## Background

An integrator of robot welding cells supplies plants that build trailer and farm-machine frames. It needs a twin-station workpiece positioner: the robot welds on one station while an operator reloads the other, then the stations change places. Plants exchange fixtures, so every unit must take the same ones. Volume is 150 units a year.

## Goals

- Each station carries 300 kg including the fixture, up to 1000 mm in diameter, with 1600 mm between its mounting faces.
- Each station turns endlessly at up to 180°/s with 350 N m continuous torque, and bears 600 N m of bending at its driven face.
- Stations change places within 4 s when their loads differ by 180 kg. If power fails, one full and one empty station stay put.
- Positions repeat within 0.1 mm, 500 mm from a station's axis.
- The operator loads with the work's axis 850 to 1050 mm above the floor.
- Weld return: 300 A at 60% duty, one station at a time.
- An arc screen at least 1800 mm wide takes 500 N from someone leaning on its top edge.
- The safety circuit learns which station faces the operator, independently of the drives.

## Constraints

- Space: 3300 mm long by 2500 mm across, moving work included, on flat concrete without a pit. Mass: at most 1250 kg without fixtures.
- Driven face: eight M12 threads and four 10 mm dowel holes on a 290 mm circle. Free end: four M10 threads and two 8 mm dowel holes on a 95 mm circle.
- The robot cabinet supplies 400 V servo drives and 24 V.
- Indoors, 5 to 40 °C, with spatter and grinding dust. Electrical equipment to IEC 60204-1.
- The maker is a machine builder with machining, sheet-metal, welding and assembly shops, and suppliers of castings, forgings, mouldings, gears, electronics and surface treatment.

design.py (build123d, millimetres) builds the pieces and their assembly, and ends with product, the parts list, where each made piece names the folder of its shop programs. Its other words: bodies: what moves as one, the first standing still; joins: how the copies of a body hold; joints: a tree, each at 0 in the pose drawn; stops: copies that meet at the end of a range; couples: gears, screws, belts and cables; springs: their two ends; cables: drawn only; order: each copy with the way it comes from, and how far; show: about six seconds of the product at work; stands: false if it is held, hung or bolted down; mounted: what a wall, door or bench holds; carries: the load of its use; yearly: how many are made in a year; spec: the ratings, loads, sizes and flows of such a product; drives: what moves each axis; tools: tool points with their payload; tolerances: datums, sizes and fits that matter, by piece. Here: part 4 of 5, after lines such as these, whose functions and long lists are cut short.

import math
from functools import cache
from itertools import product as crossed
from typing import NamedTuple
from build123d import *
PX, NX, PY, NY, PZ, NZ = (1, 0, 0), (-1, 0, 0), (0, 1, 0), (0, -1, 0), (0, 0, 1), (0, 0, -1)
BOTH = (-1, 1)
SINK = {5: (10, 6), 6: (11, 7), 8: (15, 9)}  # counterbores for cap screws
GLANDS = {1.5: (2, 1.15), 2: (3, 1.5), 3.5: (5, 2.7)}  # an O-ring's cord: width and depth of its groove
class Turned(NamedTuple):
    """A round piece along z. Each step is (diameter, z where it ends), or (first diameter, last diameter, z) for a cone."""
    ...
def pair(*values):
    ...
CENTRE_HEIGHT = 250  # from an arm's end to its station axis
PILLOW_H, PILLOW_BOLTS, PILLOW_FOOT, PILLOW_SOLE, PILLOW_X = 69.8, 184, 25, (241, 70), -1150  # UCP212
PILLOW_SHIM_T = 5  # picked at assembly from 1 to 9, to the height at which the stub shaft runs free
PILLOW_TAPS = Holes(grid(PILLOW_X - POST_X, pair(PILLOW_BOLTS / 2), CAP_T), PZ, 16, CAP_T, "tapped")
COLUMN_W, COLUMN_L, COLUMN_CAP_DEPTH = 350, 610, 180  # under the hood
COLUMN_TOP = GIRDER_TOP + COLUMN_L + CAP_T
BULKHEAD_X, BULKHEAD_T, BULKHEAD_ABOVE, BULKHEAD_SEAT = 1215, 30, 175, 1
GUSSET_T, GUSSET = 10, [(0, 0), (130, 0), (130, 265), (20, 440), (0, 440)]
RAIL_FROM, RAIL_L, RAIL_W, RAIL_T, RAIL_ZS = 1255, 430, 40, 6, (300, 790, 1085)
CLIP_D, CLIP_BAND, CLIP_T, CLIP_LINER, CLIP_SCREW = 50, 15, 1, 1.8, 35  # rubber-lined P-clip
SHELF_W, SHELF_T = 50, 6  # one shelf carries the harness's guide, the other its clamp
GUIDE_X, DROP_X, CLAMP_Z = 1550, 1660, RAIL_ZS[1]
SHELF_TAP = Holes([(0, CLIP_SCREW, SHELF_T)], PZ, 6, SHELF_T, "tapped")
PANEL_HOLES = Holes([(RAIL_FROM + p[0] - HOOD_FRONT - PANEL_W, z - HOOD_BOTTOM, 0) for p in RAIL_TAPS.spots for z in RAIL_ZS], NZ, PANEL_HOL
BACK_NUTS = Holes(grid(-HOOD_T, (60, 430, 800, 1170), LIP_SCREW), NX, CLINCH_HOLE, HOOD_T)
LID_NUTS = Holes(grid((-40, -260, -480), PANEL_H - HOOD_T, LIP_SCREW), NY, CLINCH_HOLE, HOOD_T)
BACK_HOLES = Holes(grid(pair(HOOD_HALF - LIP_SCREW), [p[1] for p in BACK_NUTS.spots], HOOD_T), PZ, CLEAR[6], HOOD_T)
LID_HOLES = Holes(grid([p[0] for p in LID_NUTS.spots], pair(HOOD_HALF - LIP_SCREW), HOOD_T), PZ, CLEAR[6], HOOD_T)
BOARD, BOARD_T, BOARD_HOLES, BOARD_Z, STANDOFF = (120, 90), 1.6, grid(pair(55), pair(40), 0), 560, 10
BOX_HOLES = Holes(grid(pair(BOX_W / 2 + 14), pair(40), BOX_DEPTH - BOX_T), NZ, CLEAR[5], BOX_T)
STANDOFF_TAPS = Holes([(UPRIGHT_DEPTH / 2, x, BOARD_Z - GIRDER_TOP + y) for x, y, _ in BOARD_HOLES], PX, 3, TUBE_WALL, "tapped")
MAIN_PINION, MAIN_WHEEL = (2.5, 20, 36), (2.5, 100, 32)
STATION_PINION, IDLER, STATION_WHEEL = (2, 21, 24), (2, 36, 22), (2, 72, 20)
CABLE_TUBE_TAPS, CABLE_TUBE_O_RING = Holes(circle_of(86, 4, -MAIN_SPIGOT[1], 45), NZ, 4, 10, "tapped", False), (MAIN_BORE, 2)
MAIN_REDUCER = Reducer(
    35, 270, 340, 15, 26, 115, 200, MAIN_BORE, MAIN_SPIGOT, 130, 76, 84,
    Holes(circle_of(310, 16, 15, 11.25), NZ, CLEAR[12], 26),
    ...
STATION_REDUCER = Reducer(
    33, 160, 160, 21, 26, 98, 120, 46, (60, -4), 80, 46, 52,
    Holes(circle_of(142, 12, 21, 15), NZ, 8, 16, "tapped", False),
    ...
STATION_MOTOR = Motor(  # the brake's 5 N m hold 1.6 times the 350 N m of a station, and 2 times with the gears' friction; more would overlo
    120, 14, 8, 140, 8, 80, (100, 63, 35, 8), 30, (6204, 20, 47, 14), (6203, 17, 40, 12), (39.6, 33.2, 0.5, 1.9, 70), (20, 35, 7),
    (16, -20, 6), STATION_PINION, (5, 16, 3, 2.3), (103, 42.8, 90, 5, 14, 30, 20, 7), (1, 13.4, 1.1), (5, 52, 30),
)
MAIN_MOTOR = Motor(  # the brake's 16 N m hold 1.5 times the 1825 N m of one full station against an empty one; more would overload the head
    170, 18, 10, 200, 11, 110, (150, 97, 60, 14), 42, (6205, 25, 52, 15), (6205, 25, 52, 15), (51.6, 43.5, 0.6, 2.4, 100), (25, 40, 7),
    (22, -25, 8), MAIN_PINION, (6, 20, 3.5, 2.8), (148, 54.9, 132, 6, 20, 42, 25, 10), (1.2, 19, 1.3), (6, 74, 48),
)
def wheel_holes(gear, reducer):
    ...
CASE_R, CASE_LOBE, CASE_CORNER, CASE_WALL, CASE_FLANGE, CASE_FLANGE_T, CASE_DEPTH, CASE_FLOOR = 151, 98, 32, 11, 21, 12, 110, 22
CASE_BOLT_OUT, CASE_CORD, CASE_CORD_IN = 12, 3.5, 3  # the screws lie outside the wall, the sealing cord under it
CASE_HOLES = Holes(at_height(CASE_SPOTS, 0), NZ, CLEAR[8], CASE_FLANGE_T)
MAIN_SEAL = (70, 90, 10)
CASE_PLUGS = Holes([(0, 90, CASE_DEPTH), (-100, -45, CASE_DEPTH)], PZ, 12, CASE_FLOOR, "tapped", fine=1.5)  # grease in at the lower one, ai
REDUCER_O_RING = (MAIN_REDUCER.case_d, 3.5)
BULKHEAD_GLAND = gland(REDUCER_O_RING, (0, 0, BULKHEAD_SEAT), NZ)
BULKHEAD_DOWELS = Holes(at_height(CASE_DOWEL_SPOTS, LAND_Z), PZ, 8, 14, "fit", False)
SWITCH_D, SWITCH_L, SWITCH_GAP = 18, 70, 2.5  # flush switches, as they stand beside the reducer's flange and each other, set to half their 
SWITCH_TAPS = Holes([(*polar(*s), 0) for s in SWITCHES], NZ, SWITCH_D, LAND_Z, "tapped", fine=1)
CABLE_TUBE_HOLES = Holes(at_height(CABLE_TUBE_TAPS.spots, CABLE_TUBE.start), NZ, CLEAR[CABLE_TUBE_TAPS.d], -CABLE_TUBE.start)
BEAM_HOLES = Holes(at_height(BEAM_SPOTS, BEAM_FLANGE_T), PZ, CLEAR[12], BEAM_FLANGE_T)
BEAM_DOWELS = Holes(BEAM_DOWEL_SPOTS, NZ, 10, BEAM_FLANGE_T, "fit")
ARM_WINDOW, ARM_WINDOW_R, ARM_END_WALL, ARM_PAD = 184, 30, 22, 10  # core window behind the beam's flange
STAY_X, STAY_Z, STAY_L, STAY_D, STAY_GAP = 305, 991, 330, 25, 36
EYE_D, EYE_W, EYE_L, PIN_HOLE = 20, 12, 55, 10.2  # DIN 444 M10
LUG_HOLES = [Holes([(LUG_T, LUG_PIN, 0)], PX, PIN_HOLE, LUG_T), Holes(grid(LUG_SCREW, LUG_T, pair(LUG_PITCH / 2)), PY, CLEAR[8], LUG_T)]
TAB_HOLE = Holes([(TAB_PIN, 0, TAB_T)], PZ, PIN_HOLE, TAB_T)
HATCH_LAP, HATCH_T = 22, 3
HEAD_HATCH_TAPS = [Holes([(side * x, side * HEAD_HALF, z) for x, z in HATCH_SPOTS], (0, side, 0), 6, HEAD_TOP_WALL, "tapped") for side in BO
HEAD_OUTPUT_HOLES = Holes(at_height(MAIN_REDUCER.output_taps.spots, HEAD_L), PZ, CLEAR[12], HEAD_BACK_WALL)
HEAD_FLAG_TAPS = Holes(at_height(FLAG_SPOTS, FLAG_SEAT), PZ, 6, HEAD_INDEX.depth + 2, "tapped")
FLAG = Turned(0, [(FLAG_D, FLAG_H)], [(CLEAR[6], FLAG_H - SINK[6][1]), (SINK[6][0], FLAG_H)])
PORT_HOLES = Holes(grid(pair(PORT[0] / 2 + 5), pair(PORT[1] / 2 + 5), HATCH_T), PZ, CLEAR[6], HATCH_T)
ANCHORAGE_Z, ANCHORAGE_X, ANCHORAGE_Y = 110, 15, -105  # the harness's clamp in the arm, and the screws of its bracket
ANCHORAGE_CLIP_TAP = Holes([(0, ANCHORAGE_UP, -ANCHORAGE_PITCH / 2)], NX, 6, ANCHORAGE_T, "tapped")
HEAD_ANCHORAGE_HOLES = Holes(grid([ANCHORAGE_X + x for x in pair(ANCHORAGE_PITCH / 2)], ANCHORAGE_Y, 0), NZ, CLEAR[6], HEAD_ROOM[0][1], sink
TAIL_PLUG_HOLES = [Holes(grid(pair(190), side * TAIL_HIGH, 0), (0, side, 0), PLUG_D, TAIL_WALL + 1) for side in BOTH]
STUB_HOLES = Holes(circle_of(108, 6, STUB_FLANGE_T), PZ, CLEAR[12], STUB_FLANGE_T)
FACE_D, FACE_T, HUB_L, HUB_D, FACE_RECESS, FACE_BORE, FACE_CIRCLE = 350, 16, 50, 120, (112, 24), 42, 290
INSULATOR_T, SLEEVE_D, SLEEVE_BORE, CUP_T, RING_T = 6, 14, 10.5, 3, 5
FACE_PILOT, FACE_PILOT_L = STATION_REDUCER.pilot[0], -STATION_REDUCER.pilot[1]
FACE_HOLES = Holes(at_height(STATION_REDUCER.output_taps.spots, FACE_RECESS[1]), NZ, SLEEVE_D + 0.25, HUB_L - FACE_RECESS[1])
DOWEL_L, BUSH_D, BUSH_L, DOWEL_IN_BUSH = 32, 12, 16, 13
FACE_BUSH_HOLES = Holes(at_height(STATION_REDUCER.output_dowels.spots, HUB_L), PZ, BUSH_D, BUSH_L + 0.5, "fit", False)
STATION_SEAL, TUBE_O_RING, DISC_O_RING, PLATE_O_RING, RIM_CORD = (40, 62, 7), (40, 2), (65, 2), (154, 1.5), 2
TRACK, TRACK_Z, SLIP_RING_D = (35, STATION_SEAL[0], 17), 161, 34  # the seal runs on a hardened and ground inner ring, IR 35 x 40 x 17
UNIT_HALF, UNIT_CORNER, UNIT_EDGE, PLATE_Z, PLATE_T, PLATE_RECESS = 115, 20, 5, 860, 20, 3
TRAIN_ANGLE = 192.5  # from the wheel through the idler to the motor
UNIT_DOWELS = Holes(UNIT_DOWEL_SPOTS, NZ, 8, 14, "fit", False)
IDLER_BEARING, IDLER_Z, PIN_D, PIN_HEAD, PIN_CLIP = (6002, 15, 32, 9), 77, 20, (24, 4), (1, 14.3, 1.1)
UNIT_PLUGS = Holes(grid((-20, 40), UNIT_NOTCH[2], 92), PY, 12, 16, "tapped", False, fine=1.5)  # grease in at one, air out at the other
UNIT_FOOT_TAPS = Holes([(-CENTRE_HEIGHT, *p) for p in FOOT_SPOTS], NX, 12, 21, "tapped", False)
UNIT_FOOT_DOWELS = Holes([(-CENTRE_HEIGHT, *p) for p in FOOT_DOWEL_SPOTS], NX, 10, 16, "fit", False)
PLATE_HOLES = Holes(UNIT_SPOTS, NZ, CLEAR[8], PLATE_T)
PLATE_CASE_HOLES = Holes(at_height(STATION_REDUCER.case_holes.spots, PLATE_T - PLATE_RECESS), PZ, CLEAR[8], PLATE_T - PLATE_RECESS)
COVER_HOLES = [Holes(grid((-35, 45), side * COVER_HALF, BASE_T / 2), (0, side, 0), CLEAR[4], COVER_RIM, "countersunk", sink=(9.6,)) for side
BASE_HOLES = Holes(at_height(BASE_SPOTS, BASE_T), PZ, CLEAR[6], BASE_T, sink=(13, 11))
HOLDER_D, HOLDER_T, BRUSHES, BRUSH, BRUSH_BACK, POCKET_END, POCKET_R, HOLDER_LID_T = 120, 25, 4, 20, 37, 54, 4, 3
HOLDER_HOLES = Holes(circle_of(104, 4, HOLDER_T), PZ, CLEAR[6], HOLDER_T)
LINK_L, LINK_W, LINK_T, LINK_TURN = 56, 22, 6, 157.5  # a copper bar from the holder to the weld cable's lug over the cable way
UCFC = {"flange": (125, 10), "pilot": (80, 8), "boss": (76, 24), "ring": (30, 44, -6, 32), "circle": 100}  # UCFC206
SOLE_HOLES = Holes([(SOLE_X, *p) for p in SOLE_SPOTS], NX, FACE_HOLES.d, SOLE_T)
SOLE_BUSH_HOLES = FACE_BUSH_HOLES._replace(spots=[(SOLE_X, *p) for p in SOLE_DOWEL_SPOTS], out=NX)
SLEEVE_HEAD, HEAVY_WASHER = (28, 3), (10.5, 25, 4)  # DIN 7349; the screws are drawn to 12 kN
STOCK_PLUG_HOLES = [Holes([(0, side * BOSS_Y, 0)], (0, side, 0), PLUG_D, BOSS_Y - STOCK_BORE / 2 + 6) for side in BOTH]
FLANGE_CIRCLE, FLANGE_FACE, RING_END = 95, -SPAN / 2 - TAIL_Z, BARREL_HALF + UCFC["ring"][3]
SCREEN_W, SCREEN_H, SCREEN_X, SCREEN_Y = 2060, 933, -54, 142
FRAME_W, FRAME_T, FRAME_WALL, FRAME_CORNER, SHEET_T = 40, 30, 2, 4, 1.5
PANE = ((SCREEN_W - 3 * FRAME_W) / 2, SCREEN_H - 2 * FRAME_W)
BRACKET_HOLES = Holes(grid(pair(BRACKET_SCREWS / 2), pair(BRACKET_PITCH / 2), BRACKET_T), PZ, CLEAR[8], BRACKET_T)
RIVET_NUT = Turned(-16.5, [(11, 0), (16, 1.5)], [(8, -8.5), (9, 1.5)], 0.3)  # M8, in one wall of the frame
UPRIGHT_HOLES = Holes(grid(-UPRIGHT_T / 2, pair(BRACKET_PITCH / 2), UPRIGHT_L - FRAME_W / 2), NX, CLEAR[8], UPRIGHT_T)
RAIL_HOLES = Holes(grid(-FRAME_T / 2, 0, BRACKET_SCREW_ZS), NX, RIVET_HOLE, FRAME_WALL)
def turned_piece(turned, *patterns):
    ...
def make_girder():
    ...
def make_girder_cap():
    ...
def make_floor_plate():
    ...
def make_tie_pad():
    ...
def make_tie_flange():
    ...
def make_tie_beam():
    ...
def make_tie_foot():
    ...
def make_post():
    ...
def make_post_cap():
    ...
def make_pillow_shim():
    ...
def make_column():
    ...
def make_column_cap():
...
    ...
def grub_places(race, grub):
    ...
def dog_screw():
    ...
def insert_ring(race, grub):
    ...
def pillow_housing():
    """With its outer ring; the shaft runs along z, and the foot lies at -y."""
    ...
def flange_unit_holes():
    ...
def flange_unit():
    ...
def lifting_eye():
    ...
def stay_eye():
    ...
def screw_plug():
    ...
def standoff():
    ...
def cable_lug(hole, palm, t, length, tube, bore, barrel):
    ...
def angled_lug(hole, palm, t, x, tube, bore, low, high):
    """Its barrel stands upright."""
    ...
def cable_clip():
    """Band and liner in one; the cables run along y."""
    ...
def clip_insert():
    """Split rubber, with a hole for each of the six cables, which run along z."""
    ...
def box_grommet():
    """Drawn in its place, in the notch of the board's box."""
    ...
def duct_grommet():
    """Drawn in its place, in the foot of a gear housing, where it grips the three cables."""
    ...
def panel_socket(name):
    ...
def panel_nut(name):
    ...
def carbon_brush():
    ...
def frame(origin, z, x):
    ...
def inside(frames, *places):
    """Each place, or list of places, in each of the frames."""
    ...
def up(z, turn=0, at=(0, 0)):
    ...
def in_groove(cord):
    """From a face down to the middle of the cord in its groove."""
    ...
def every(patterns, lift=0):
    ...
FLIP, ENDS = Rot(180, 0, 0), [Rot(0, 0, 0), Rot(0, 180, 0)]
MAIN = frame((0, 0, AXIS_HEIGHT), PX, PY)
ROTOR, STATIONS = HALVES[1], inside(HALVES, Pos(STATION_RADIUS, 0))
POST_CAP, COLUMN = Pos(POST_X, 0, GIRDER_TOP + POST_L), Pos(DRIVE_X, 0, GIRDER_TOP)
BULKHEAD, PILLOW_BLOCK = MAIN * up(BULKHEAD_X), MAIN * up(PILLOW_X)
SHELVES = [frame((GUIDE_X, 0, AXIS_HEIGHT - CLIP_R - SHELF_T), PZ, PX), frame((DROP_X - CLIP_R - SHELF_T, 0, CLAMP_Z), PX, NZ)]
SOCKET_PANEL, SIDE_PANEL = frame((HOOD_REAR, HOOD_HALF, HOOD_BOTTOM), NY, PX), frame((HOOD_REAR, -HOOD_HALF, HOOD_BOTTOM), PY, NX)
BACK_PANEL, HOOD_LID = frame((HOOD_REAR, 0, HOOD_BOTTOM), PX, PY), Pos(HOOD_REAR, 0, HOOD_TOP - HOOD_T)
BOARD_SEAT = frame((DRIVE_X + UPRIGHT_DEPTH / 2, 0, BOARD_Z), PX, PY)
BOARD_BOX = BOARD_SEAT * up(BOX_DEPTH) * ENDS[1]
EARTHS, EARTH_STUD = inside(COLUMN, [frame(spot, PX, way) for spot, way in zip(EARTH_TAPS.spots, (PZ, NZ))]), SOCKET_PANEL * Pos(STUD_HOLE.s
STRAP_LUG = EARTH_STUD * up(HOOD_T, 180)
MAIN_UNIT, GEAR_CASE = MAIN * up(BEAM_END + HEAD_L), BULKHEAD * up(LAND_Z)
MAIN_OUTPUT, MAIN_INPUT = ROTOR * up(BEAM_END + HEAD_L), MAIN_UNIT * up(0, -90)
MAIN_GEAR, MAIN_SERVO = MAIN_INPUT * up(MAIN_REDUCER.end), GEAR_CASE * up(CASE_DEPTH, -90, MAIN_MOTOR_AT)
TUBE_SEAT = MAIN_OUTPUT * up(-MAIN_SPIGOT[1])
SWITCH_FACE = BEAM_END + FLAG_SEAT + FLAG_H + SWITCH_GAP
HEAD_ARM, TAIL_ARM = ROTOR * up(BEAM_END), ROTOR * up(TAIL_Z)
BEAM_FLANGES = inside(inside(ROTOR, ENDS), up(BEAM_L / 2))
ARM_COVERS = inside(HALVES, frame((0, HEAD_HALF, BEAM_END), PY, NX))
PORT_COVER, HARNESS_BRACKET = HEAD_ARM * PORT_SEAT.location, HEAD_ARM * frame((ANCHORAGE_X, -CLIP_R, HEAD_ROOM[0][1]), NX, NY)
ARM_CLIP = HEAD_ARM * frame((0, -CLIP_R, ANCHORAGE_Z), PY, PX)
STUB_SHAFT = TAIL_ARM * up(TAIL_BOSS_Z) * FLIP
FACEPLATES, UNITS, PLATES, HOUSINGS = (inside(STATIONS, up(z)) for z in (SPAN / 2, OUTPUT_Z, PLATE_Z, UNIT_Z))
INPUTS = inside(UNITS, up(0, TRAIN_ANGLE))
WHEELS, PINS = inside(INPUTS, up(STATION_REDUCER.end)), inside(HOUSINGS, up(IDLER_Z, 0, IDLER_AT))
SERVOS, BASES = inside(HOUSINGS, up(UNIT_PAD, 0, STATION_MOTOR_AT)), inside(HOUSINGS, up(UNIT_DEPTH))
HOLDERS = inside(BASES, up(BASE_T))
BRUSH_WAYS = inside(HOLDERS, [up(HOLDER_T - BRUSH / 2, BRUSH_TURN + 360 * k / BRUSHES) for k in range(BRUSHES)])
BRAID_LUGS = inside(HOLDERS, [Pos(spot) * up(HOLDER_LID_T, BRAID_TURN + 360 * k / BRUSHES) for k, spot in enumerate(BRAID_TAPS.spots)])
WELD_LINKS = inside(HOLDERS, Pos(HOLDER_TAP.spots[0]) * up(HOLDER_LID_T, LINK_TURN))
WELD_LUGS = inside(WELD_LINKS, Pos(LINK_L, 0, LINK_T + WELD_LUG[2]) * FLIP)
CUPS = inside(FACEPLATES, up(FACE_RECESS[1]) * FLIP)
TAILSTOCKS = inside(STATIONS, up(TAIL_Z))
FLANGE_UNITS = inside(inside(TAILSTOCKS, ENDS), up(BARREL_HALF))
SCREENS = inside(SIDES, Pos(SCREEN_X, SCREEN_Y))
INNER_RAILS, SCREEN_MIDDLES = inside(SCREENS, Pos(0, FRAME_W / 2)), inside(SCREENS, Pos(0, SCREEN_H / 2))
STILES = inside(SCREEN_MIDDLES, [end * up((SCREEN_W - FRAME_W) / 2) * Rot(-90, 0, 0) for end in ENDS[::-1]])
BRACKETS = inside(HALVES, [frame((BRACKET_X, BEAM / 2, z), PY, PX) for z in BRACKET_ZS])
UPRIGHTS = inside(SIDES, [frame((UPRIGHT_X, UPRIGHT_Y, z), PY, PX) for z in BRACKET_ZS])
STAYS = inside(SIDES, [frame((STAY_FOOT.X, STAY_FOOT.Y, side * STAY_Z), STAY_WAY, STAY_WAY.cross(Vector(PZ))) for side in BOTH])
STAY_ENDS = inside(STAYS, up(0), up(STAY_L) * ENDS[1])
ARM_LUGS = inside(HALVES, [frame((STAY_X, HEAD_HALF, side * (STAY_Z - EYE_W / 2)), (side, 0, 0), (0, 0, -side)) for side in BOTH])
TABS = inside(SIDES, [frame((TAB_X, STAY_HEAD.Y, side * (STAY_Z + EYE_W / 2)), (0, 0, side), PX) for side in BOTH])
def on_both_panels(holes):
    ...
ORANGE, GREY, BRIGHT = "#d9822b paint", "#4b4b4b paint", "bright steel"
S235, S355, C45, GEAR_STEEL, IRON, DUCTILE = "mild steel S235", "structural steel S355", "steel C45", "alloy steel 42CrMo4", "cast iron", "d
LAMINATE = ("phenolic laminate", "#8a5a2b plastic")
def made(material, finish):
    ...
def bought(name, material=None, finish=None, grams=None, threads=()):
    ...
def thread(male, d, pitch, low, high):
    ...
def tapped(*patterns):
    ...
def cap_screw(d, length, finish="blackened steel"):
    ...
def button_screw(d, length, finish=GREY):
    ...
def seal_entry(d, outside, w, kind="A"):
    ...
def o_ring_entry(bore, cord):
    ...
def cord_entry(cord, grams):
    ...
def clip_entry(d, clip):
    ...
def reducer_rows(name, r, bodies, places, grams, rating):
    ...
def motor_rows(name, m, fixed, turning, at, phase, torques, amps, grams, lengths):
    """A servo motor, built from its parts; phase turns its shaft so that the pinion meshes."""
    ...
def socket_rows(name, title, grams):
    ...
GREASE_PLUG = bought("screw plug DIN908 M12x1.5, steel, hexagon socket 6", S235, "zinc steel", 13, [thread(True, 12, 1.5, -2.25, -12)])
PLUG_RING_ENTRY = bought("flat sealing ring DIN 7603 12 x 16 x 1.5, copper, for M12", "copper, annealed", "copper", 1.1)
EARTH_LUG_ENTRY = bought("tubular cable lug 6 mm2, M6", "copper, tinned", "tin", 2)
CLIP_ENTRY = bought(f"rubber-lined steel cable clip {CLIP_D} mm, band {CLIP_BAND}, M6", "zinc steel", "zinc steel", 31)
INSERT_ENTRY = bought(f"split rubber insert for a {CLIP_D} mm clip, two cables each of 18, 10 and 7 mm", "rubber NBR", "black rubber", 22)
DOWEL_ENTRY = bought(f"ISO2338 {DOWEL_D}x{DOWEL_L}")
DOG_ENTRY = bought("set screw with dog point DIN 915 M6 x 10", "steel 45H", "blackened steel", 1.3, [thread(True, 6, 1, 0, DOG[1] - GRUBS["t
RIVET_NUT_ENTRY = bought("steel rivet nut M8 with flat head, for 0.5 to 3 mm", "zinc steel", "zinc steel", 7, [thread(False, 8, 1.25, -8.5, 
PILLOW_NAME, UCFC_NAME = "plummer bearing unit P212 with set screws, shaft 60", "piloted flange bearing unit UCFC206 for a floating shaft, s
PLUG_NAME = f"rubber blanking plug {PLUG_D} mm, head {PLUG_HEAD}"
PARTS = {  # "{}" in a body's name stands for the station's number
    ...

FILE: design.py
    "Pillow block set screw": ("rotor", inside(PILLOW_BLOCK, grub_places(PILLOW["ring"], GRUBS["pillow"])), bought("ISO4026 M10x8")),
    "Pillow block washer": ("frame", inside(POST_CAP, PILLOW_TAPS.places(PILLOW_SHIM_T + PILLOW_FOOT)), bought("ISO7089 M16")),
    "Pillow block screw": ("frame", inside(POST_CAP, PILLOW_TAPS.places(PILLOW_SHIM_T + PILLOW_FOOT + WASHERS[16][2])), cap_screw(16, 50)),
    "Column": ("frame", [COLUMN], made(S355, GREY)),
    "Column cap": ("frame", [COLUMN * up(COLUMN_L)], made(S235, GREY)),
    "Bulkhead": ("frame", [BULKHEAD], {**made(S355, GREY), "threads": tapped(SWITCH_TAPS)}),
    "Gusset": ("frame", [frame((BULKHEAD_X + BULKHEAD_T, y, COLUMN_TOP), NY, PX) for y in (COLUMN_W / 2, GUSSET_T - COLUMN_W / 2)], made(S235, GREY)),
    "Hood rail": ("frame", [frame((RAIL_FROM, side * COLUMN_W / 2, z), (0, side, 0), PX) for side in BOTH for z in RAIL_ZS], made(S235, GREY)),
    "Cable shelf": ("frame", SHELVES, made(S235, GREY)),
    "Cable clip": ("frame", inside(SHELVES, up(SHELF_T, 90)), CLIP_ENTRY),
    "Clip insert": ("frame", [frame((DROP_X, 0, CLAMP_Z), NZ, PY)], INSERT_ENTRY),
    "Cable clip screw": ("frame", inside(SHELVES, SHELF_TAP.places(2 * CLIP_T)), button_screw(6, 10)),
    "Socket panel": ("frame", [SOCKET_PANEL], made(S235, GREY)),
    "Side panel": ("frame", [SIDE_PANEL], made(S235, GREY)),
    "Back panel": ("frame", [BACK_PANEL], made(S235, GREY)),
    "Hood lid": ("frame", [HOOD_LID], made(S235, GREY)),
    "Back clinch nut": ("frame", on_both_panels(BACK_NUTS), bought("CLINCH M6")),
    "Lid clinch nut": ("frame", on_both_panels(LID_NUTS), bought("CLINCH M6")),
    "Hood screw": ("frame", on_both_panels(PANEL_HOLES), button_screw(6, 10)),
    "Back panel screw": ("frame", inside(BACK_PANEL, BACK_HOLES.places()), button_screw(6, 10)),
    "Lid screw": ("frame", inside(HOOD_LID, LID_HOLES.places()), button_screw(6, 10)),
    **socket_rows("Power", "keyed panel socket for motors and brakes, 19 poles, 630 V 30 A", 320),
    **socket_rows("Signal", "keyed panel socket for signals, 17 poles", 70),
    **socket_rows("Weld", "insulated welding panel socket 70-95, 500 A", 260),
    "Earth lug": ("frame", EARTHS, EARTH_LUG_ENTRY),
    "Earth screw": ("frame", inside(EARTHS, up(EARTH_LUG[2])), cap_screw(6, 12)),
    "Earth stud": ("frame", [EARTH_STUD], bought("STUD M6x12")),
    "Strap lug": ("frame", [STRAP_LUG], EARTH_LUG_ENTRY),
    "Earth nut": ("frame", [STRAP_LUG * up(EARTH_LUG[2])], bought("ISO7040 M6")),
    "Standoff": ("frame", inside(COLUMN, STANDOFF_TAPS.places()), bought("brass board spacer M3 x 10 with a 6 mm stud", "brass", "brass", 2, [thread(True, 3, 0.5, -0.75, -6), thread(False, 3, 0.5, STANDOFF, STANDOFF - 6)])),
    "Measurement board": ("frame", [BOARD_SEAT * up(STANDOFF)], made("FR4", "green")),
    "Board screw": ("frame", inside(COLUMN, STANDOFF_TAPS.places(STANDOFF + BOARD_T)), bought("ISO7045 M3x6")),
    "Board box": ("frame", [BOARD_BOX], made(S235, GREY)),
    "Box grommet": ("frame", [BOARD_BOX], bought("cable entry grommet 50 x 30, four cables of 7 mm", "rubber", "black rubber", 14)),
    "Board box screw": ("frame", inside(BOARD_BOX, BOX_HOLES.places()), button_screw(5, 10)),
    "Station switch": ("frame", [MAIN * up(SWITCH_FACE, 0, p[:2]) for p in SWITCH_TAPS.spots], bought("inductive safety switch M18 x 1, flush, 24 V, 5 mm range", "brass", "nickel", 70, [thread(True, SWITCH_D, 1, 0, SWITCH_L)])),
    "Switch nut": ("frame", inside(BULKHEAD, SWITCH_TAPS.places()), bought("lock nut M18 x 1", "brass", "nickel", 8, [thread(False, SWITCH_D, 1, 0, SWITCH_NUT[1])])),
    **reducer_rows("Main", MAIN_REDUCER, ("frame", "rotor", "main input"), ([MAIN_UNIT], [MAIN_OUTPUT], [MAIN_INPUT]), (38000, 10500, 5000), 2100),
    "Main reducer screw": ("frame", inside(MAIN_UNIT, MAIN_REDUCER.case_holes.places()), cap_screw(12, 40)),
    "Main reducer O-ring": ("frame", inside(inside(BULKHEAD, BULKHEAD_GLAND.places()), in_groove(REDUCER_O_RING[1])), o_ring_entry(*REDUCER_O_RING)),
    "Main wheel": ("main input", [MAIN_GEAR], made(GEAR_STEEL, BRIGHT)),
    "Main wheel screw": ("main input", inside(MAIN_GEAR, wheel_holes(MAIN_WHEEL, MAIN_REDUCER).places(-SINK[8][1])), cap_screw(8, 35)),
    "Gear case": ("frame", [GEAR_CASE], made(IRON, GREY)),
    "Gear case dowel": ("frame", inside(BULKHEAD, BULKHEAD_DOWELS.places(-12)), bought("ISO2338 8x24")),
    "Gear case screw": ("frame", inside(GEAR_CASE, CASE_HOLES.backs()), cap_screw(8, 30)),
    "Gear case seal": ("frame", [GEAR_CASE * up(CASE_DEPTH) * FLIP], seal_entry(*MAIN_SEAL)),
    "Gear case cord": ("frame", [GEAR_CASE * up(GLANDS[CASE_CORD][1] / 2)], cord_entry(CASE_CORD, 14)),
    "Gear case plug": ("frame", inside(GEAR_CASE, CASE_PLUGS.places(PLUG_RING[3])), GREASE_PLUG),
    "Gear case plug ring": ("frame", inside(GEAR_CASE, CASE_PLUGS.places()), PLUG_RING_ENTRY),
    **motor_rows("Main", MAIN_MOTOR, "frame", "main motor", [MAIN_SERVO], 180 + 180 / MAIN_PINION[1], (16, 16), 10, (3300, 1900, 2900, 3785, 415), (65, 110, 30)),
    "Cable tube": ("rotor", [TUBE_SEAT], made(C45, BRIGHT)),
    "Cable tube O-ring": ("rotor", [TUBE_SEAT * FLIP * in_groove(CABLE_TUBE_O_RING[1])], o_ring_entry(*CABLE_TUBE_O_RING)),
    "Cable tube screw": ("rotor", inside(TUBE_SEAT, CABLE_TUBE_HOLES.places()), cap_screw(CABLE_TUBE_TAPS.d, 12)),
    "Head arm": ("rotor", [HEAD_ARM], made(DUCTILE, ORANGE)),
    "Head arm dowel": ("rotor", inside(MAIN_OUTPUT, MAIN_REDUCER.output_dowels.places(-15)), bought("ISO2338 10x30")),
    "Head arm screw": ("rotor", inside(HEAD_ARM, HEAD_OUTPUT_HOLES.backs()), cap_screw(12, 45)),
    "Switch flag": ("rotor", inside(HEAD_ARM, HEAD_FLAG_TAPS.places()), made(S235, "zinc steel")),
    "Switch flag screw": ("rotor", inside(HEAD_ARM, HEAD_FLAG_TAPS.places(FLAG.inside[0][1])), cap_screw(6, 20)),
    "Arm cover": ("rotor", ARM_COVERS, made(S235, ORANGE)),
    "Arm cover screw": ("rotor", inside(HEAD_ARM, every(HEAD_HATCH_TAPS, HATCH_T)), button_screw(6, 12, ORANGE)),
    "Port cover": ("rotor", [PORT_COVER], made(S235, ORANGE)),
    "Port cover screw": ("rotor", inside(PORT_COVER, PORT_HOLES.places()), button_screw(6, 12, ORANGE)),
    "Harness bracket": ("rotor", [HARNESS_BRACKET], made(S235, "zinc steel")),
    "Harness bracket screw": ("rotor", inside(HEAD_ARM, HEAD_ANCHORAGE_HOLES.places(-SINK[6][1])), cap_screw(6, 25)),
    "Arm clip": ("rotor", [ARM_CLIP], CLIP_ENTRY),
    "Arm clip insert": ("rotor", [HEAD_ARM * up(ANCHORAGE_Z)], INSERT_ENTRY),
    "Arm clip screw": ("rotor", inside(HARNESS_BRACKET, ANCHORAGE_CLIP_TAP.places(2 * CLIP_T)), button_screw(6, 10)),
    "Beam": ("rotor", [ROTOR], made(S355, ORANGE)),
    "Beam flange": ("rotor", BEAM_FLANGES, made(S355, ORANGE)),
    "Beam dowel": ("rotor", inside(BEAM_FLANGES, BEAM_DOWELS.backs(-15)), bought("ISO2338 10x30")),
    "Beam screw": ("rotor", inside(BEAM_FLANGES, BEAM_HOLES.backs()), cap_screw(12, 40, ORANGE)),
    "Tail arm": ("rotor", [TAIL_ARM], made(DUCTILE, ORANGE)),
    "Tail arm plug": ("rotor", inside(TAIL_ARM, every(TAIL_PLUG_HOLES)), bought(PLUG_NAME, "rubber NBR", "#d9822b rubber", 8)),
    "Stub shaft": ("rotor", [STUB_SHAFT], made(C45, BRIGHT)),
    "Stub shaft screw": ("rotor", inside(STUB_SHAFT, STUB_HOLES.places()), cap_screw(12, 40)),
    "Gear housing": ("rotor", HOUSINGS, made(DUCTILE, ORANGE)),
    "Housing dowel": ("rotor", inside(HOUSINGS, UNIT_FOOT_DOWELS.places(-15)), bought("ISO2338 10x30")),
    "Housing screw": ("rotor", inside(HOUSINGS, UNIT_FOOT_TAPS.places(ARM_END_WALL)), cap_screw(12, 40)),
    "Housing seal": ("rotor", inside(BASES, FLIP), seal_entry(*STATION_SEAL, "AS with dust lip")),
    "Housing cord": ("rotor", inside(HOUSINGS, up(GLANDS[RIM_CORD][1] / 2)), cord_entry(RIM_CORD, 4)),
    "Housing plug": ("rotor", inside(HOUSINGS, UNIT_PLUGS.places(PLUG_RING[3])), GREASE_PLUG),
    "Housing plug ring": ("rotor", inside(HOUSINGS, UNIT_PLUGS.places()), PLUG_RING_ENTRY),
    "Duct grommet": ("rotor", HOUSINGS, bought("split cable grommet for a 40 mm hole, cables of 18, 10 and 7 mm", "rubber NBR", "black rubber", 19)),
    "Bearing plate": ("rotor", PLATES, made(S355, ORANGE)),
    "Bearing plate dowel": ("rotor", inside(HOUSINGS, UNIT_DOWELS.places(-12)), bought("ISO2338 8x24")),
    "Bearing plate screw": ("rotor", inside(PLATES, PLATE_HOLES.places()), cap_screw(8, 35)),
    "Bearing plate O-ring": ("rotor", inside(PLATES, up(PLATE_T - PLATE_RECESS) * in_groove(PLATE_O_RING[1])), o_ring_entry(*PLATE_O_RING)),
    **reducer_rows("Station", STATION_REDUCER, ("rotor", "station {}", "input {}"), (UNITS, UNITS, INPUTS), (6800, 3100, 1100), 490),
    "Station reducer screw": ("rotor", inside(PLATES, PLATE_CASE_HOLES.backs()), cap_screw(8, 30)),
    "Station wheel": ("input {}", WHEELS, made(GEAR_STEEL, BRIGHT)),
    "Station wheel screw": ("input {}", inside(WHEELS, wheel_holes(STATION_WHEEL, STATION_REDUCER).places(-SINK[5][1])), cap_screw(5, 25)),
    "Idler pin": ("rotor", PINS, made(C45, BRIGHT)),
    "Idler gear": ("idler {}", inside(PINS, up(0, TRAIN_ANGLE + 180 / IDLER[1])), made(GEAR_STEEL, BRIGHT)),
    "Idler bearing outer ring": ("idler {}", inside(PINS, up(0), up(IDLER[2]) * FLIP), bought(f"BEARING {IDLER_BEARING[0]}")),
    "Idler bearing inner ring": ("rotor", inside(PINS, up(0), up(IDLER[2]) * FLIP), bought(f"BEARING {IDLER_BEARING[0]}")),
    "Idler spacer": ("rotor", PINS, made(C45, BRIGHT)),
    "Idler circlip": ("rotor", inside(PINS, FLIP), clip_entry(IDLER_BEARING[1], PIN_CLIP)),
    **motor_rows("Station", STATION_MOTOR, "rotor", "motor {}", SERVOS, TRAIN_ANGLE + 180, (4.5, 5), 3, (900, 500, 690, 1356, 144), (55, 90, 25)),
    "Faceplate": ("station {}", FACEPLATES, made(DUCTILE, "grey cast iron")),
    "Current tube": ("station {}", inside(FACEPLATES, up(FACE_RECESS[1])), made("copper", "copper")),
    "Seal track": ("station {}", inside(FACEPLATES, up(FACE_RECESS[1] + TRACK_Z)), bought("hardened inner ring IR {} x {} x {}, ground without lead".format(*TRACK), "bearing steel 100Cr6", BRIGHT, 39)),
    "Insulating disc": ("station {}", inside(FACEPLATES, up(HUB_L)), made(*LAMINATE)),
    "Tube O-ring": ("station {}", inside(FACEPLATES, up(HUB_L - FACE_PILOT_L + 1.4)), o_ring_entry(*TUBE_O_RING)),
    "Disc O-ring": ("station {}", inside(UNITS, in_groove(DISC_O_RING[1])), o_ring_entry(*DISC_O_RING)),
    "Faceplate dowel": ("station {}", inside(UNITS, STATION_REDUCER.output_dowels.places(INSULATOR_T + DOWEL_IN_BUSH - DOWEL_L)), DOWEL_ENTRY),
    "Dowel bush": ("station {}", inside(FACEPLATES, FACE_BUSH_HOLES.places()), made(*LAMINATE)),
    "Insulating cup": ("station {}", CUPS, made(*LAMINATE)),
    "Insulating sleeve": ("station {}", inside(FACEPLATES, FACE_HOLES.places(-FACE_HOLES.depth)), made(*LAMINATE)),
    "Clamp ring": ("station {}", inside(FACEPLATES, up(FACE_RECESS[1] - CUP_T - RING_T)), made(S235, "zinc steel")),
    "Faceplate screw": ("station {}", inside(FACEPLATES, FACE_HOLES.places(CUP_T + RING_T)), cap_screw(10, 55)),
    "Collector base": ("rotor", BASES, made(*LAMINATE)),
    "Collector base washer": ("rotor", inside(BASES, BASE_HOLES.places(-BASE_HOLES.sink[1])), bought("ISO7089 M6")),
    "Collector base screw": ("rotor", inside(BASES, BASE_HOLES.places(WASHERS[6][2] - BASE_HOLES.sink[1])), cap_screw(6, 20)),
    "Brush holder": ("rotor", HOLDERS, made("brass C360", "brass")),
    "Carbon brush": ("rotor", BRUSH_WAYS, bought("copper-graphite earthing brush 20 x 20 x 20 with 16 mm2 braid, 100 A", "copper-graphite", "#5a3a2e plastic", 38)),
    "Brush spring": ("rotor", inside(BRUSH_WAYS, frame((BRUSH_BACK, 0, 0), PX, PY)), made("stainless steel 304", BRIGHT)),
    "Holder lid": ("rotor", inside(HOLDERS, up(HOLDER_T)), made("brass C260", "brass")),
    "Holder screw": ("rotor", inside(HOLDERS, HOLDER_HOLES.places(HOLDER_LID_T)), cap_screw(6, 40)),
    "Braid lug": ("rotor", BRAID_LUGS, bought("angled tubular cable lug 16 mm2, M6", "copper, tinned", "tin", 7)),
    "Braid lug screw": ("rotor", inside(BRAID_LUGS, up(BRAID_LUG[2])), cap_screw(6, 16)),
    "Weld link": ("rotor", WELD_LINKS, made("copper", "copper")),
    "Weld link screw": ("rotor", inside(WELD_LINKS, up(LINK_T)), cap_screw(10, 25)),
    "Weld lug": ("rotor", WELD_LUGS, bought("angled tubular cable lug 95 mm2, M10", "copper, tinned", "tin", 48)),
    "Weld lug screw": ("rotor", inside(WELD_LUGS, FLIP), cap_screw(10, 20)),
    "Weld lug nut": ("rotor", inside(WELD_LUGS, up(WELD_LUG[2] + LINK_T)), bought("ISO4032 M10")),
    "Collector cover": ("rotor", BASES, made("aluminium A356", ORANGE)),
    "Collector cover screw": ("rotor", inside(BASES, every(COVER_HOLES, -0.32)), bought("ISO10642 M4x16", finish=ORANGE)),
    "Tailstock": ("rotor", TAILSTOCKS, made(IRON, ORANGE)),
    "Insulating shim": ("rotor", inside(TAILSTOCKS, frame((-CENTRE_HEIGHT, 0, 0), PX, PY)), made(*LAMINATE)),
    "Tailstock dowel": ("rotor", inside(TAILSTOCKS, SOLE_BUSH_HOLES.places(-DOWEL_IN_BUSH)), DOWEL_ENTRY),
    "Tailstock bush": ("rotor", inside(TAILSTOCKS, SOLE_BUSH_HOLES.places()), made(*LAMINATE)),
    "Tailstock sleeve": ("rotor", inside(TAILSTOCKS, SOLE_HOLES.backs()), made(*LAMINATE)),
    "Tailstock washer": ("rotor", inside(TAILSTOCKS, SOLE_HOLES.backs(SLEEVE_HEAD[1])), bought("heavy washer DIN 7349 M10, {1} x {2}".format(*HEAVY_WASHER), "steel 200 HV", ORANGE, 13)),
    "Tailstock screw": ("rotor", inside(TAILSTOCKS, SOLE_HOLES.backs(SLEEVE_HEAD[1] + HEAVY_WASHER[2])), cap_screw(10, 60, ORANGE)),
    "Tailstock plug": ("rotor", inside(TAILSTOCKS, every(STOCK_PLUG_HOLES)), bought(PLUG_NAME, "rubber NBR", "black rubber", 8)),
    "Flange unit": ("rotor", FLANGE_UNITS, bought(UCFC_NAME, IRON, "#2b2b2b paint", 1150)),
    "Flange unit inner ring": ("spindle {}", FLANGE_UNITS, bought(UCFC_NAME, "bearing steel 100Cr6", BRIGHT, 200, tapped(*grub_taps(UCFC["ring"], GRUBS["tail"])))),
    "Flange unit set screw": ("spindle {}", inside(FLANGE_UNITS, grub_taps(UCFC["ring"], GRUBS["tail"])[0].places()), DOG_ENTRY),
    "Flange unit screw": ("rotor", inside(FLANGE_UNITS, flange_unit_holes().places()), cap_screw(10, 25)),
    "Tail spindle": ("float {}", TAILSTOCKS, made(C45, BRIGHT)),
    "Tail flange": ("float {}", inside(TAILSTOCKS, up(FLANGE_FACE)), made(C45, BRIGHT)),
    "Inner rail": ("rotor", INNER_RAILS, made(S355, GREY)),
    "Outer rail": ("rotor", inside(SCREENS, Pos(0, SCREEN_H - FRAME_W / 2) * FLIP), made(S355, GREY)),
    "Stile": ("rotor", STILES, made(S355, GREY)),
    "Mullion": ("rotor", inside(SCREEN_MIDDLES, Rot(-90, 0, 0)), made(S355, GREY)),
    "Screen panel": ("rotor", inside(SCREEN_MIDDLES, [frame((-SHEET_T / 2, 0, z), PX, PZ) for z in pair((PANE[0] + FRAME_W) / 2)]), made(S235, GREY)),
    "Screen strip": ("rotor", inside(SCREENS, Pos(FRAME_T / 2, 0)), made(S235, GREY)),
    "Bracket base": ("rotor", BRACKETS, made(S235, GREY)),
    "Bracket upright": ("rotor", UPRIGHTS, made(S235, GREY)),
    "Bracket screw": ("rotor", inside(BRACKETS, BRACKET_HOLES.places()), cap_screw(8, 20)),
    "Screen screw": ("rotor", inside(UPRIGHTS, UPRIGHT_HOLES.places()), cap_screw(8, 30)),
    "Rail rivet nut": ("rotor", inside(INNER_RAILS, RAIL_HOLES.places()), RIVET_NUT_ENTRY),
    "Stay": ("rotor", STAYS, made(S235, GREY)),
    "Stay eye": ("rotor", STAY_ENDS, bought(f"eye bolt DIN 444 B M10 x {EYE_L}", "steel 8.8", "blackened steel", 45, [thread(True, 10, 1.5, 18, EYE_L)])),
    "Stay lock nut": ("rotor", inside(STAY_ENDS, up(STAY_GAP) * FLIP), bought("ISO4035 M10")),
    "Stay lug": ("rotor", ARM_LUGS, made(S355, GREY)),
    "Stay tab": ("rotor", TABS, made(S355, GREY)),
    "Stay lug screw": ("rotor", inside(ARM_LUGS, LUG_HOLES[1].places()), cap_screw(8, 20)),
    "Stay pin": ("rotor", inside(ARM_LUGS, LUG_HOLES[0].places()) + inside(TABS, TAB_HOLE.places()), cap_screw(10, 35)),
    "Stay pin nut": ("rotor", inside(ARM_LUGS, LUG_HOLES[0].backs(EYE_W)) + inside(TABS, TAB_HOLE.backs(EYE_W)), bought("ISO7040 M10")),
}


def placed(piece, name):
    return [place * piece for place in PARTS[name][1]]


def fasteners(name):
    return placed(standard(PARTS[name][2]["bought"]), name)


if __name__ == "__main__":
    assembly = Compound(children=[
        *placed(make_girder(), "Girder"),  # Girder
        *placed(make_girder_cap(), "Girder cap"),  # Girder cap
        *placed(make_floor_plate(), "Floor plate"),  # Floor plate
        *fasteners("Levelling screw"),  # Levelling screw
        *placed(make_tie_pad(), "Tie pad"),  # Tie pad
        *placed(make_tie_flange(), "Tie flange"),  # Tie flange
        *placed(make_tie_beam(), "Tie beam"),  # Tie beam
        *placed(make_tie_foot(), "Tie foot"),  # Tie foot
        *fasteners("Tie levelling screw"),  # Tie levelling screw
        *fasteners("Tie screw"),  # Tie screw
        *placed(make_post(), "Post"),  # Post
        *placed(make_post_cap(), "Post cap"),  # Post cap
        *placed(lifting_eye(), "Lifting eye"),  # Lifting eye
        *placed(make_pillow_shim(), "Pillow shim"),  # Pillow shim
        *placed(pillow_housing(), "Pillow block"),  # Pillow block
        *placed(insert_ring(PILLOW["ring"], GRUBS["pillow"]), "Pillow block inner ring"),  # Pillow block inner ring
        *fasteners("Pillow block set screw"),  # Pillow block set screw
        *fasteners("Pillow block washer"),  # Pillow block washer
        *fasteners("Pillow block screw"),  # Pillow block screw
        *placed(make_column(), "Column"),  # Column
        *placed(make_column_cap(), "Column cap"),  # Column cap
        *placed(make_bulkhead(), "Bulkhead"),  # Bulkhead
        *placed(make_gusset(), "Gusset"),  # Gusset
        *placed(make_hood_rail(), "Hood rail"),  # Hood rail
        *placed(make_cable_shelf(), "Cable shelf"),  # Cable shelf
        *placed(cable_clip(), "Cable clip"),  # Cable clip
        *placed(clip_insert(), "Clip insert"),  # Clip insert
        *fasteners("Cable clip screw"),  # Cable clip screw
        *placed(make_socket_panel(), "Socket panel"),  # Socket panel
        *placed(make_side_panel(), "Side panel"),  # Side panel
        *placed(make_back_panel(), "Back panel"),  # Back panel
        *placed(make_hood_lid(), "Hood lid"),  # Hood lid
        *fasteners("Back clinch nut"),  # Back clinch nut
        *fasteners("Lid clinch nut"),  # Lid clinch nut
        *fasteners("Hood screw"),  # Hood screw
        *fasteners("Back panel screw"),  # Back panel screw
        *fasteners("Lid screw"),  # Lid screw
        *placed(panel_socket("Power"), "Power socket"),  # Power socket
        *placed(panel_nut("Power"), "Power socket nut"),  # Power socket nut
        *placed(panel_socket("Signal"), "Signal socket"),  # Signal socket
        *placed(panel_nut("Signal"), "Signal socket nut"),  # Signal socket nut
        *placed(panel_socket("Weld"), "Weld socket"),  # Weld socket
        *placed(panel_nut("Weld"), "Weld socket nut"),  # Weld socket nut
        *placed(cable_lug(*EARTH_LUG), "Earth lug"),  # Earth lug
        *fasteners("Earth screw"),  # Earth screw
        *fasteners("Earth stud"),  # Earth stud
        *placed(cable_lug(*EARTH_LUG), "Strap lug"),  # Strap lug
        *fasteners("Earth nut"),  # Earth nut
        *placed(standoff(), "Standoff"),  # Standoff
        *placed(make_measurement_board(), "Measurement board"),  # Measurement board
        *fasteners("Board screw"),  # Board screw
        *placed(make_board_box(), "Board box"),  # Board box
        *placed(box_grommet(), "Box grommet"),  # Box grommet
        *fasteners("Board box screw"),  # Board box screw
        *placed(turned_piece(Turned(0, [(SWITCH_D, SWITCH_L)])), "Station switch"),  # Station switch
        *placed(nut(SWITCH_D, *SWITCH_NUT), "Switch nut"),  # Switch nut
        *placed(reducer_case(MAIN_REDUCER), "Main reducer case"),  # Main reducer case
        *placed(reducer_output(MAIN_REDUCER), "Main reducer output"),  # Main reducer output
        *placed(reducer_input(MAIN_REDUCER), "Main reducer input"),  # Main reducer input
        *fasteners("Main reducer screw"),  # Main reducer screw
        *fasteners("Main reducer O-ring"),  # Main reducer O-ring
        *placed(make_main_wheel(), "Main wheel"),  # Main wheel
        *fasteners("Main wheel screw"),  # Main wheel screw
        *placed(make_gear_case(), "Gear case"),  # Gear case

        *fasteners("Gear case dowel"),  # Gear case dowel
        *fasteners("Gear case screw"),  # Gear case screw
        *placed(shaft_seal(*MAIN_SEAL), "Gear case seal"),  # Gear case seal
        *placed(sealing_cord(case_outline(-CASE_CORD_IN), CASE_CORD), "Gear case cord"),  # Gear case cord
        *placed(screw_plug(), "Gear case plug"),  # Gear case plug
        *placed(ring(*PLUG_RING), "Gear case plug ring"),  # Gear case plug ring
        *placed(make_main_motor_housing(), "Main motor housing"),  # Main motor housing
        *placed(make_main_motor_shield(), "Main motor shield"),  # Main motor shield
        *placed(make_main_motor_cap(), "Main motor cap"),  # Main motor cap
        *placed(make_main_motor_shaft(), "Main motor shaft"),  # Main motor shaft
        *placed(make_main_pinion(), "Main pinion"),  # Main pinion
        *placed(stator_stack(MAIN_MOTOR), "Main motor stator"),  # Main motor stator
        *placed(stator_windings(MAIN_MOTOR), "Main motor windings"),  # Main motor windings
        *fasteners("Main stator screw"),  # Main stator screw
        *fasteners("Main shield dowel"),  # Main shield dowel
        *placed(magnet_rotor(MAIN_MOTOR), "Main motor rotor"),  # Main motor rotor
        *placed(shaft_seal(*MAIN_MOTOR.seal), "Main motor seal"),  # Main motor seal
        *placed(bearing_ring(MAIN_MOTOR.front, False), "Main front bearing outer ring"),  # Main front bearing outer ring
        *placed(bearing_ring(MAIN_MOTOR.front, True), "Main front bearing inner ring"),  # Main front bearing inner ring
        *placed(bearing_ring(MAIN_MOTOR.rear, False), "Main rear bearing outer ring"),  # Main rear bearing outer ring
        *placed(bearing_ring(MAIN_MOTOR.rear, True), "Main rear bearing inner ring"),  # Main rear bearing inner ring
        *placed(wave_spring(MAIN_MOTOR), "Main preload spring"),  # Main preload spring
        *placed(brake_body(MAIN_MOTOR), "Main brake body"),  # Main brake body
        *placed(brake_disc(MAIN_MOTOR), "Main brake disc"),  # Main brake disc
        *fasteners("Main brake screw"),  # Main brake screw
        *placed(parallel_key(MAIN_MOTOR, 1), "Main brake key"),  # Main brake key
        *placed(circlip(MAIN_MOTOR.clip), "Main brake circlip"),  # Main brake circlip
        *placed(resolver_stator(), "Main resolver stator"),  # Main resolver stator
        *placed(resolver_rotor(), "Main resolver rotor"),  # Main resolver rotor
        *fasteners("Main motor tie screw"),  # Main motor tie screw
        *placed(turned_piece(MOTOR_SOCKET), "Main motor socket"),  # Main motor socket
        *placed(turned_piece(MOTOR_PLUG), "Main motor plug"),  # Main motor plug
        *placed(turned_piece(RESOLVER_SOCKET), "Main resolver socket"),  # Main resolver socket
        *placed(turned_piece(RESOLVER_PLUG), "Main resolver plug"),  # Main resolver plug
        *placed(parallel_key(MAIN_MOTOR, 0), "Main pinion key"),  # Main pinion key
        *placed(end_washer(MAIN_MOTOR), "Main pinion washer"),  # Main pinion washer
        *fasteners("Main pinion screw"),  # Main pinion screw
        *fasteners("Main motor O-ring"),  # Main motor O-ring
        *fasteners("Main motor screw"),  # Main motor screw
        *placed(make_cable_tube(), "Cable tube"),  # Cable tube
        *fasteners("Cable tube O-ring"),  # Cable tube O-ring
        *fasteners("Cable tube screw"),  # Cable tube screw
        *placed(make_head_arm(), "Head arm"),  # Head arm
        *fasteners("Head arm dowel"),  # Head arm dowel
        *fasteners("Head arm screw"),  # Head arm screw
        *placed(make_switch_flag(), "Switch flag"),  # Switch flag
        *fasteners("Switch flag screw"),  # Switch flag screw
        *placed(make_arm_cover(), "Arm cover"),  # Arm cover
        *fasteners("Arm cover screw"),  # Arm cover screw
        *placed(make_port_cover(), "Port cover"),  # Port cover
        *fasteners("Port cover screw"),  # Port cover screw
        *placed(make_harness_bracket(), "Harness bracket"),  # Harness bracket
        *fasteners("Harness bracket screw"),  # Harness bracket screw
        *placed(cable_clip(), "Arm clip"),  # Arm clip
        *placed(clip_insert(), "Arm clip insert"),  # Arm clip insert
        *fasteners("Arm clip screw"),  # Arm clip screw
        *placed(make_beam(), "Beam"),  # Beam
        *placed(make_beam_flange(), "Beam flange"),  # Beam flange
        *fasteners("Beam dowel"),  # Beam dowel
        *fasteners("Beam screw"),  # Beam screw
        *placed(make_tail_arm(), "Tail arm"),  # Tail arm
        *placed(turned_piece(SEALING_PLUG), "Tail arm plug"),  # Tail arm plug
        *placed(make_stub_shaft(), "Stub shaft"),  # Stub shaft
        *fasteners("Stub shaft screw"),  # Stub shaft screw
        *placed(make_gear_housing(), "Gear housing"),  # Gear housing
        *fasteners("Housing dowel"),  # Housing dowel
        *fasteners("Housing screw"),  # Housing screw
        *placed(shaft_seal(*STATION_SEAL), "Housing seal"),  # Housing seal
        *placed(sealing_cord(bath_cord_outline(), RIM_CORD), "Housing cord"),  # Housing cord
        *placed(screw_plug(), "Housing plug"),  # Housing plug
        *placed(ring(*PLUG_RING), "Housing plug ring"),  # Housing plug ring
        *placed(duct_grommet(), "Duct grommet"),  # Duct grommet
        *placed(make_bearing_plate(), "Bearing plate"),  # Bearing plate
        *fasteners("Bearing plate dowel"),  # Bearing plate dowel
        *fasteners("Bearing plate screw"),  # Bearing plate screw
        *fasteners("Bearing plate O-ring"),  # Bearing plate O-ring
        *placed(reducer_case(STATION_REDUCER), "Station reducer case"),  # Station reducer case
        *placed(reducer_output(STATION_REDUCER), "Station reducer output"),  # Station reducer output
        *placed(reducer_input(STATION_REDUCER), "Station reducer input"),  # Station reducer input
        *fasteners("Station reducer screw"),  # Station reducer screw
        *placed(make_station_wheel(), "Station wheel"),  # Station wheel
        *fasteners("Station wheel screw"),  # Station wheel screw
        *placed(make_idler_pin(), "Idler pin"),  # Idler pin
        *placed(make_idler_gear(), "Idler gear"),  # Idler gear
        *placed(bearing_ring(IDLER_BEARING, False), "Idler bearing outer ring"),  # Idler bearing outer ring
        *placed(bearing_ring(IDLER_BEARING, True), "Idler bearing inner ring"),  # Idler bearing inner ring
        *placed(make_idler_spacer(), "Idler spacer"),  # Idler spacer
        *placed(circlip(PIN_CLIP), "Idler circlip"),  # Idler circlip
        *placed(make_station_motor_housing(), "Station motor housing"),  # Station motor housing
        *placed(make_station_motor_shield(), "Station motor shield"),  # Station motor shield
        *placed(make_station_motor_cap(), "Station motor cap"),  # Station motor cap
        *placed(make_station_motor_shaft(), "Station motor shaft"),  # Station motor shaft
        *placed(make_station_pinion(), "Station pinion"),  # Station pinion
        *placed(stator_stack(STATION_MOTOR), "Station motor stator"),  # Station motor stator
        *placed(stator_windings(STATION_MOTOR), "Station motor windings"),  # Station motor windings
        *fasteners("Station stator screw"),  # Station stator screw
        *fasteners("Station shield dowel"),  # Station shield dowel
        *placed(magnet_rotor(STATION_MOTOR), "Station motor rotor"),  # Station motor rotor
        *placed(shaft_seal(*STATION_MOTOR.seal), "Station motor seal"),  # Station motor seal
        *placed(bearing_ring(STATION_MOTOR.front, False), "Station front bearing outer ring"),  # Station front bearing outer ring
        *placed(bearing_ring(STATION_MOTOR.front, True), "Station front bearing inner ring"),  # Station front bearing inner ring
        *placed(bearing_ring(STATION_MOTOR.rear, False), "Station rear bearing outer ring"),  # Station rear bearing outer ring
        *placed(bearing_ring(STATION_MOTOR.rear, True), "Station rear bearing inner ring"),  # Station rear bearing inner ring
        *placed(wave_spring(STATION_MOTOR), "Station preload spring"),  # Station preload spring
        *placed(brake_body(STATION_MOTOR), "Station brake body"),  # Station brake body
        *placed(brake_disc(STATION_MOTOR), "Station brake disc"),  # Station brake disc
        *fasteners("Station brake screw"),  # Station brake screw
        *placed(parallel_key(STATION_MOTOR, 1), "Station brake key"),  # Station brake key
        *placed(circlip(STATION_MOTOR.clip), "Station brake circlip"),  # Station brake circlip
        *placed(resolver_stator(), "Station resolver stator"),  # Station resolver stator
        *placed(resolver_rotor(), "Station resolver rotor"),  # Station resolver rotor
        *fasteners("Station motor tie screw"),  # Station motor tie screw
        *placed(turned_piece(MOTOR_SOCKET), "Station motor socket"),  # Station motor socket
        *placed(turned_piece(MOTOR_PLUG), "Station motor plug"),  # Station motor plug
        *placed(turned_piece(RESOLVER_SOCKET), "Station resolver socket"),  # Station resolver socket
        *placed(turned_piece(RESOLVER_PLUG), "Station resolver plug"),  # Station resolver plug
        *placed(parallel_key(STATION_MOTOR, 0), "Station pinion key"),  # Station pinion key
        *placed(end_washer(STATION_MOTOR), "Station pinion washer"),  # Station pinion washer
        *fasteners("Station pinion screw"),  # Station pinion screw
        *fasteners("Station motor O-ring"),  # Station motor O-ring
        *fasteners("Station motor screw"),  # Station motor screw
        *placed(make_faceplate(), "Faceplate"),  # Faceplate
        *placed(make_current_tube(), "Current tube"),  # Current tube
        *placed(turned_piece(Turned(0, [TRACK[1:]], [TRACK[::2]])), "Seal track"),  # Seal track
        *placed(make_insulating_disc(), "Insulating disc"),  # Insulating disc
        *fasteners("Tube O-ring"),  # Tube O-ring
        *fasteners("Disc O-ring"),  # Disc O-ring
        *fasteners("Faceplate dowel"),  # Faceplate dowel
        *placed(make_dowel_bush(), "Dowel bush"),  # Dowel bush
        *placed(make_insulating_cup(), "Insulating cup"),  # Insulating cup
        *placed(make_insulating_sleeve(), "Insulating sleeve"),  # Insulating sleeve
        *placed(make_clamp_ring(), "Clamp ring"),  # Clamp ring
        *fasteners("Faceplate screw"),  # Faceplate screw
        *placed(make_collector_base(), "Collector base"),  # Collector base
        *fasteners("Collector base washer"),  # Collector base washer
        *fasteners("Collector base screw"),  # Collector base screw
        *placed(make_brush_holder(), "Brush holder"),  # Brush holder
        *placed(carbon_brush(), "Carbon brush"),  # Carbon brush
        *placed(make_brush_spring(), "Brush spring"),  # Brush spring
        *placed(make_holder_lid(), "Holder lid"),  # Holder lid
        *fasteners("Holder screw"),  # Holder screw
        *placed(angled_lug(*BRAID_LUG), "Braid lug"),  # Braid lug
        *fasteners("Braid lug screw"),  # Braid lug screw
        *placed(make_weld_link(), "Weld link"),  # Weld link
        *fasteners("Weld link screw"),  # Weld link screw
        *placed(angled_lug(*WELD_LUG), "Weld lug"),  # Weld lug
        *fasteners("Weld lug screw"),  # Weld lug screw
        *fasteners("Weld lug nut"),  # Weld lug nut
        *placed(make_collector_cover(), "Collector cover"),  # Collector cover
        *fasteners("Collector cover screw"),  # Collector cover screw
        *placed(make_tailstock(), "Tailstock"),  # Tailstock
        *placed(make_insulating_shim(), "Insulating shim"),  # Insulating shim
        *fasteners("Tailstock dowel"),  # Tailstock dowel
        *placed(make_tailstock_bush(), "Tailstock bush"),  # Tailstock bush
        *placed(make_tailstock_sleeve(), "Tailstock sleeve"),  # Tailstock sleeve
        *placed(ring(*HEAVY_WASHER[:2], 0, HEAVY_WASHER[2]), "Tailstock washer"),  # Tailstock washer
        *fasteners("Tailstock screw"),  # Tailstock screw
        *placed(turned_piece(SEALING_PLUG), "Tailstock plug"),  # Tailstock plug
        *placed(flange_unit(), "Flange unit"),  # Flange unit
        *placed(insert_ring(UCFC["ring"], GRUBS["tail"]), "Flange unit inner ring"),  # Flange unit inner ring
        *placed(dog_screw(), "Flange unit set screw"),  # Flange unit set screw
        *fasteners("Flange unit screw"),  # Flange unit screw
        *placed(make_tail_spindle(), "Tail spindle"),  # Tail spindle
        *placed(make_tail_flange(), "Tail flange"),  # Tail flange
        *placed(make_inner_rail(), "Inner rail"),  # Inner rail
        *placed(make_outer_rail(), "Outer rail"),  # Outer rail
        *placed(make_stile(), "Stile"),  # Stile
        *placed(make_mullion(), "Mullion"),  # Mullion
        *placed(make_screen_panel(), "Screen panel"),  # Screen panel
        *placed(make_screen_strip(), "Screen strip"),  # Screen strip
        *placed(make_bracket_base(), "Bracket base"),  # Bracket base
        *placed(make_bracket_upright(), "Bracket upright"),  # Bracket upright
        *fasteners("Bracket screw"),  # Bracket screw
        *fasteners("Screen screw"),  # Screen screw
        *placed(turned_piece(RIVET_NUT), "Rail rivet nut"),  # Rail rivet nut
        *placed(make_stay(), "Stay"),  # Stay
        *placed(stay_eye(), "Stay eye"),  # Stay eye
        *fasteners("Stay lock nut"),  # Stay lock nut
        *placed(make_stay_lug(), "Stay lug"),  # Stay lug
        *placed(make_stay_tab(), "Stay tab"),  # Stay tab
        *fasteners("Stay lug screw"),  # Stay lug screw
        *fasteners("Stay pin"),  # Stay pin
        *fasteners("Stay pin nut"),  # Stay pin nut
    ])


# ================================================================ the product
STATION_NUMBERS = (1, 2)


def share(name, k=None, of=2):
    """A piece's copies with their places: all of them, or the k-th of so many equal shares."""
    rows = [(f"{name}-{n}", place) for n, place in enumerate(PARTS[name][1], 1)]
    return rows if k is None else rows[(k - 1) * len(rows) // of : k * len(rows) // of]


def copies(name, k=None, of=2):
    return [copy for copy, _ in share(name, k, of)]


def point(place, at=(0, 0, 0)):
    return [round(v, 3) for v in (place * Pos(at)).position]


def heading(place, way=PZ):
    return [round(v, 6) + 0 for v in ((place * Pos(way)).position - place.position).normalized()]


def bodies():
    found = {"frame": []}
    for name, (body, _, _) in PARTS.items():
        for k in STATION_NUMBERS if "{}" in body else [None]:
            found.setdefault(body.format(k), []).extend(copies(name, k))
    return found


def joined(how, name, host):
    """Each copy of a piece with the copy of its host that it sits in."""
    guests, hosts = copies(name), copies(host)
    return [[guest, hosts[n * len(hosts) // len(guests)], how] for n, guest in enumerate(guests)]


def motor_joins(name):
    rows = [("glue", "motor rotor", "motor shaft"), ("glue", "resolver stator", "motor cap"), ("glue", "resolver rotor", "motor shaft")]
    rows += [("press", "motor seal", "motor housing"), ("press", "front bearing inner ring", "motor shaft"), ("press", "rear bearing inner ring", "motor shaft")]
    rows += [("press", "front bearing outer ring", "motor housing"), ("press", "motor stator", "motor housing"), ("press", "shield dowel", "motor shield")]
    return [join for how, guest, host in rows for join in joined(how, f"{name} {guest}", f"{name} {host}")]


WELDS = [  # MIG fillet and butt welds; the screens' sheets are stitched
    ("Girder cap", "Girder"), ("Floor plate", "Girder"), ("Tie pad", "Girder"), ("Tie flange", "Tie beam"), ("Tie foot", "Tie beam"), ("Post cap", "Post"), ("Column", "Girder"),
    ("Column cap", "Column"), ("Bulkhead", "Column cap"), ("Gusset", "Bulkhead"), ("Gusset", "Column cap"), ("Beam flange", "Beam"), ("Bracket upright", "Bracket base"),
    *crossed(("Stile", "Mullion", "Screen panel"), ("Inner rail", "Outer rail")), ("Screen panel", "Mullion"), ("Screen panel", "Stile"), ("Stay tab", "Stile"), ("Screen strip", "Inner rail"),
]
RAIL_HOSTS = ["Column-1", "Column-1", "Gusset-2", "Column-1", "Column-1", "Gusset-1"]
PRESSED = [
    ("Gear case dowel", "Bulkhead"), ("Gear case seal", "Gear case"), ("Head arm dowel", "Head arm"), ("Beam dowel", "Beam flange"),
    ("Housing dowel", "Gear housing"), ("Housing seal", "Gear housing"), ("Bearing plate dowel", "Gear housing"), ("Idler pin", "Gear housing"), ("Idler bearing outer ring", "Idler gear"),
    ("Current tube", "Faceplate"), ("Seal track", "Current tube"), ("Dowel bush", "Faceplate"), ("Faceplate dowel", "Dowel bush"),
    ("Tailstock dowel", "Tail arm"), ("Tailstock bush", "Tailstock"), ("Tail flange", "Tail spindle"), ("Earth stud", "Socket panel"),
    ("Tailstock plug", "Tailstock"), ("Tail arm plug", "Tail arm"), ("Duct grommet", "Gear housing"),  # rubber, pushed in by hand
]
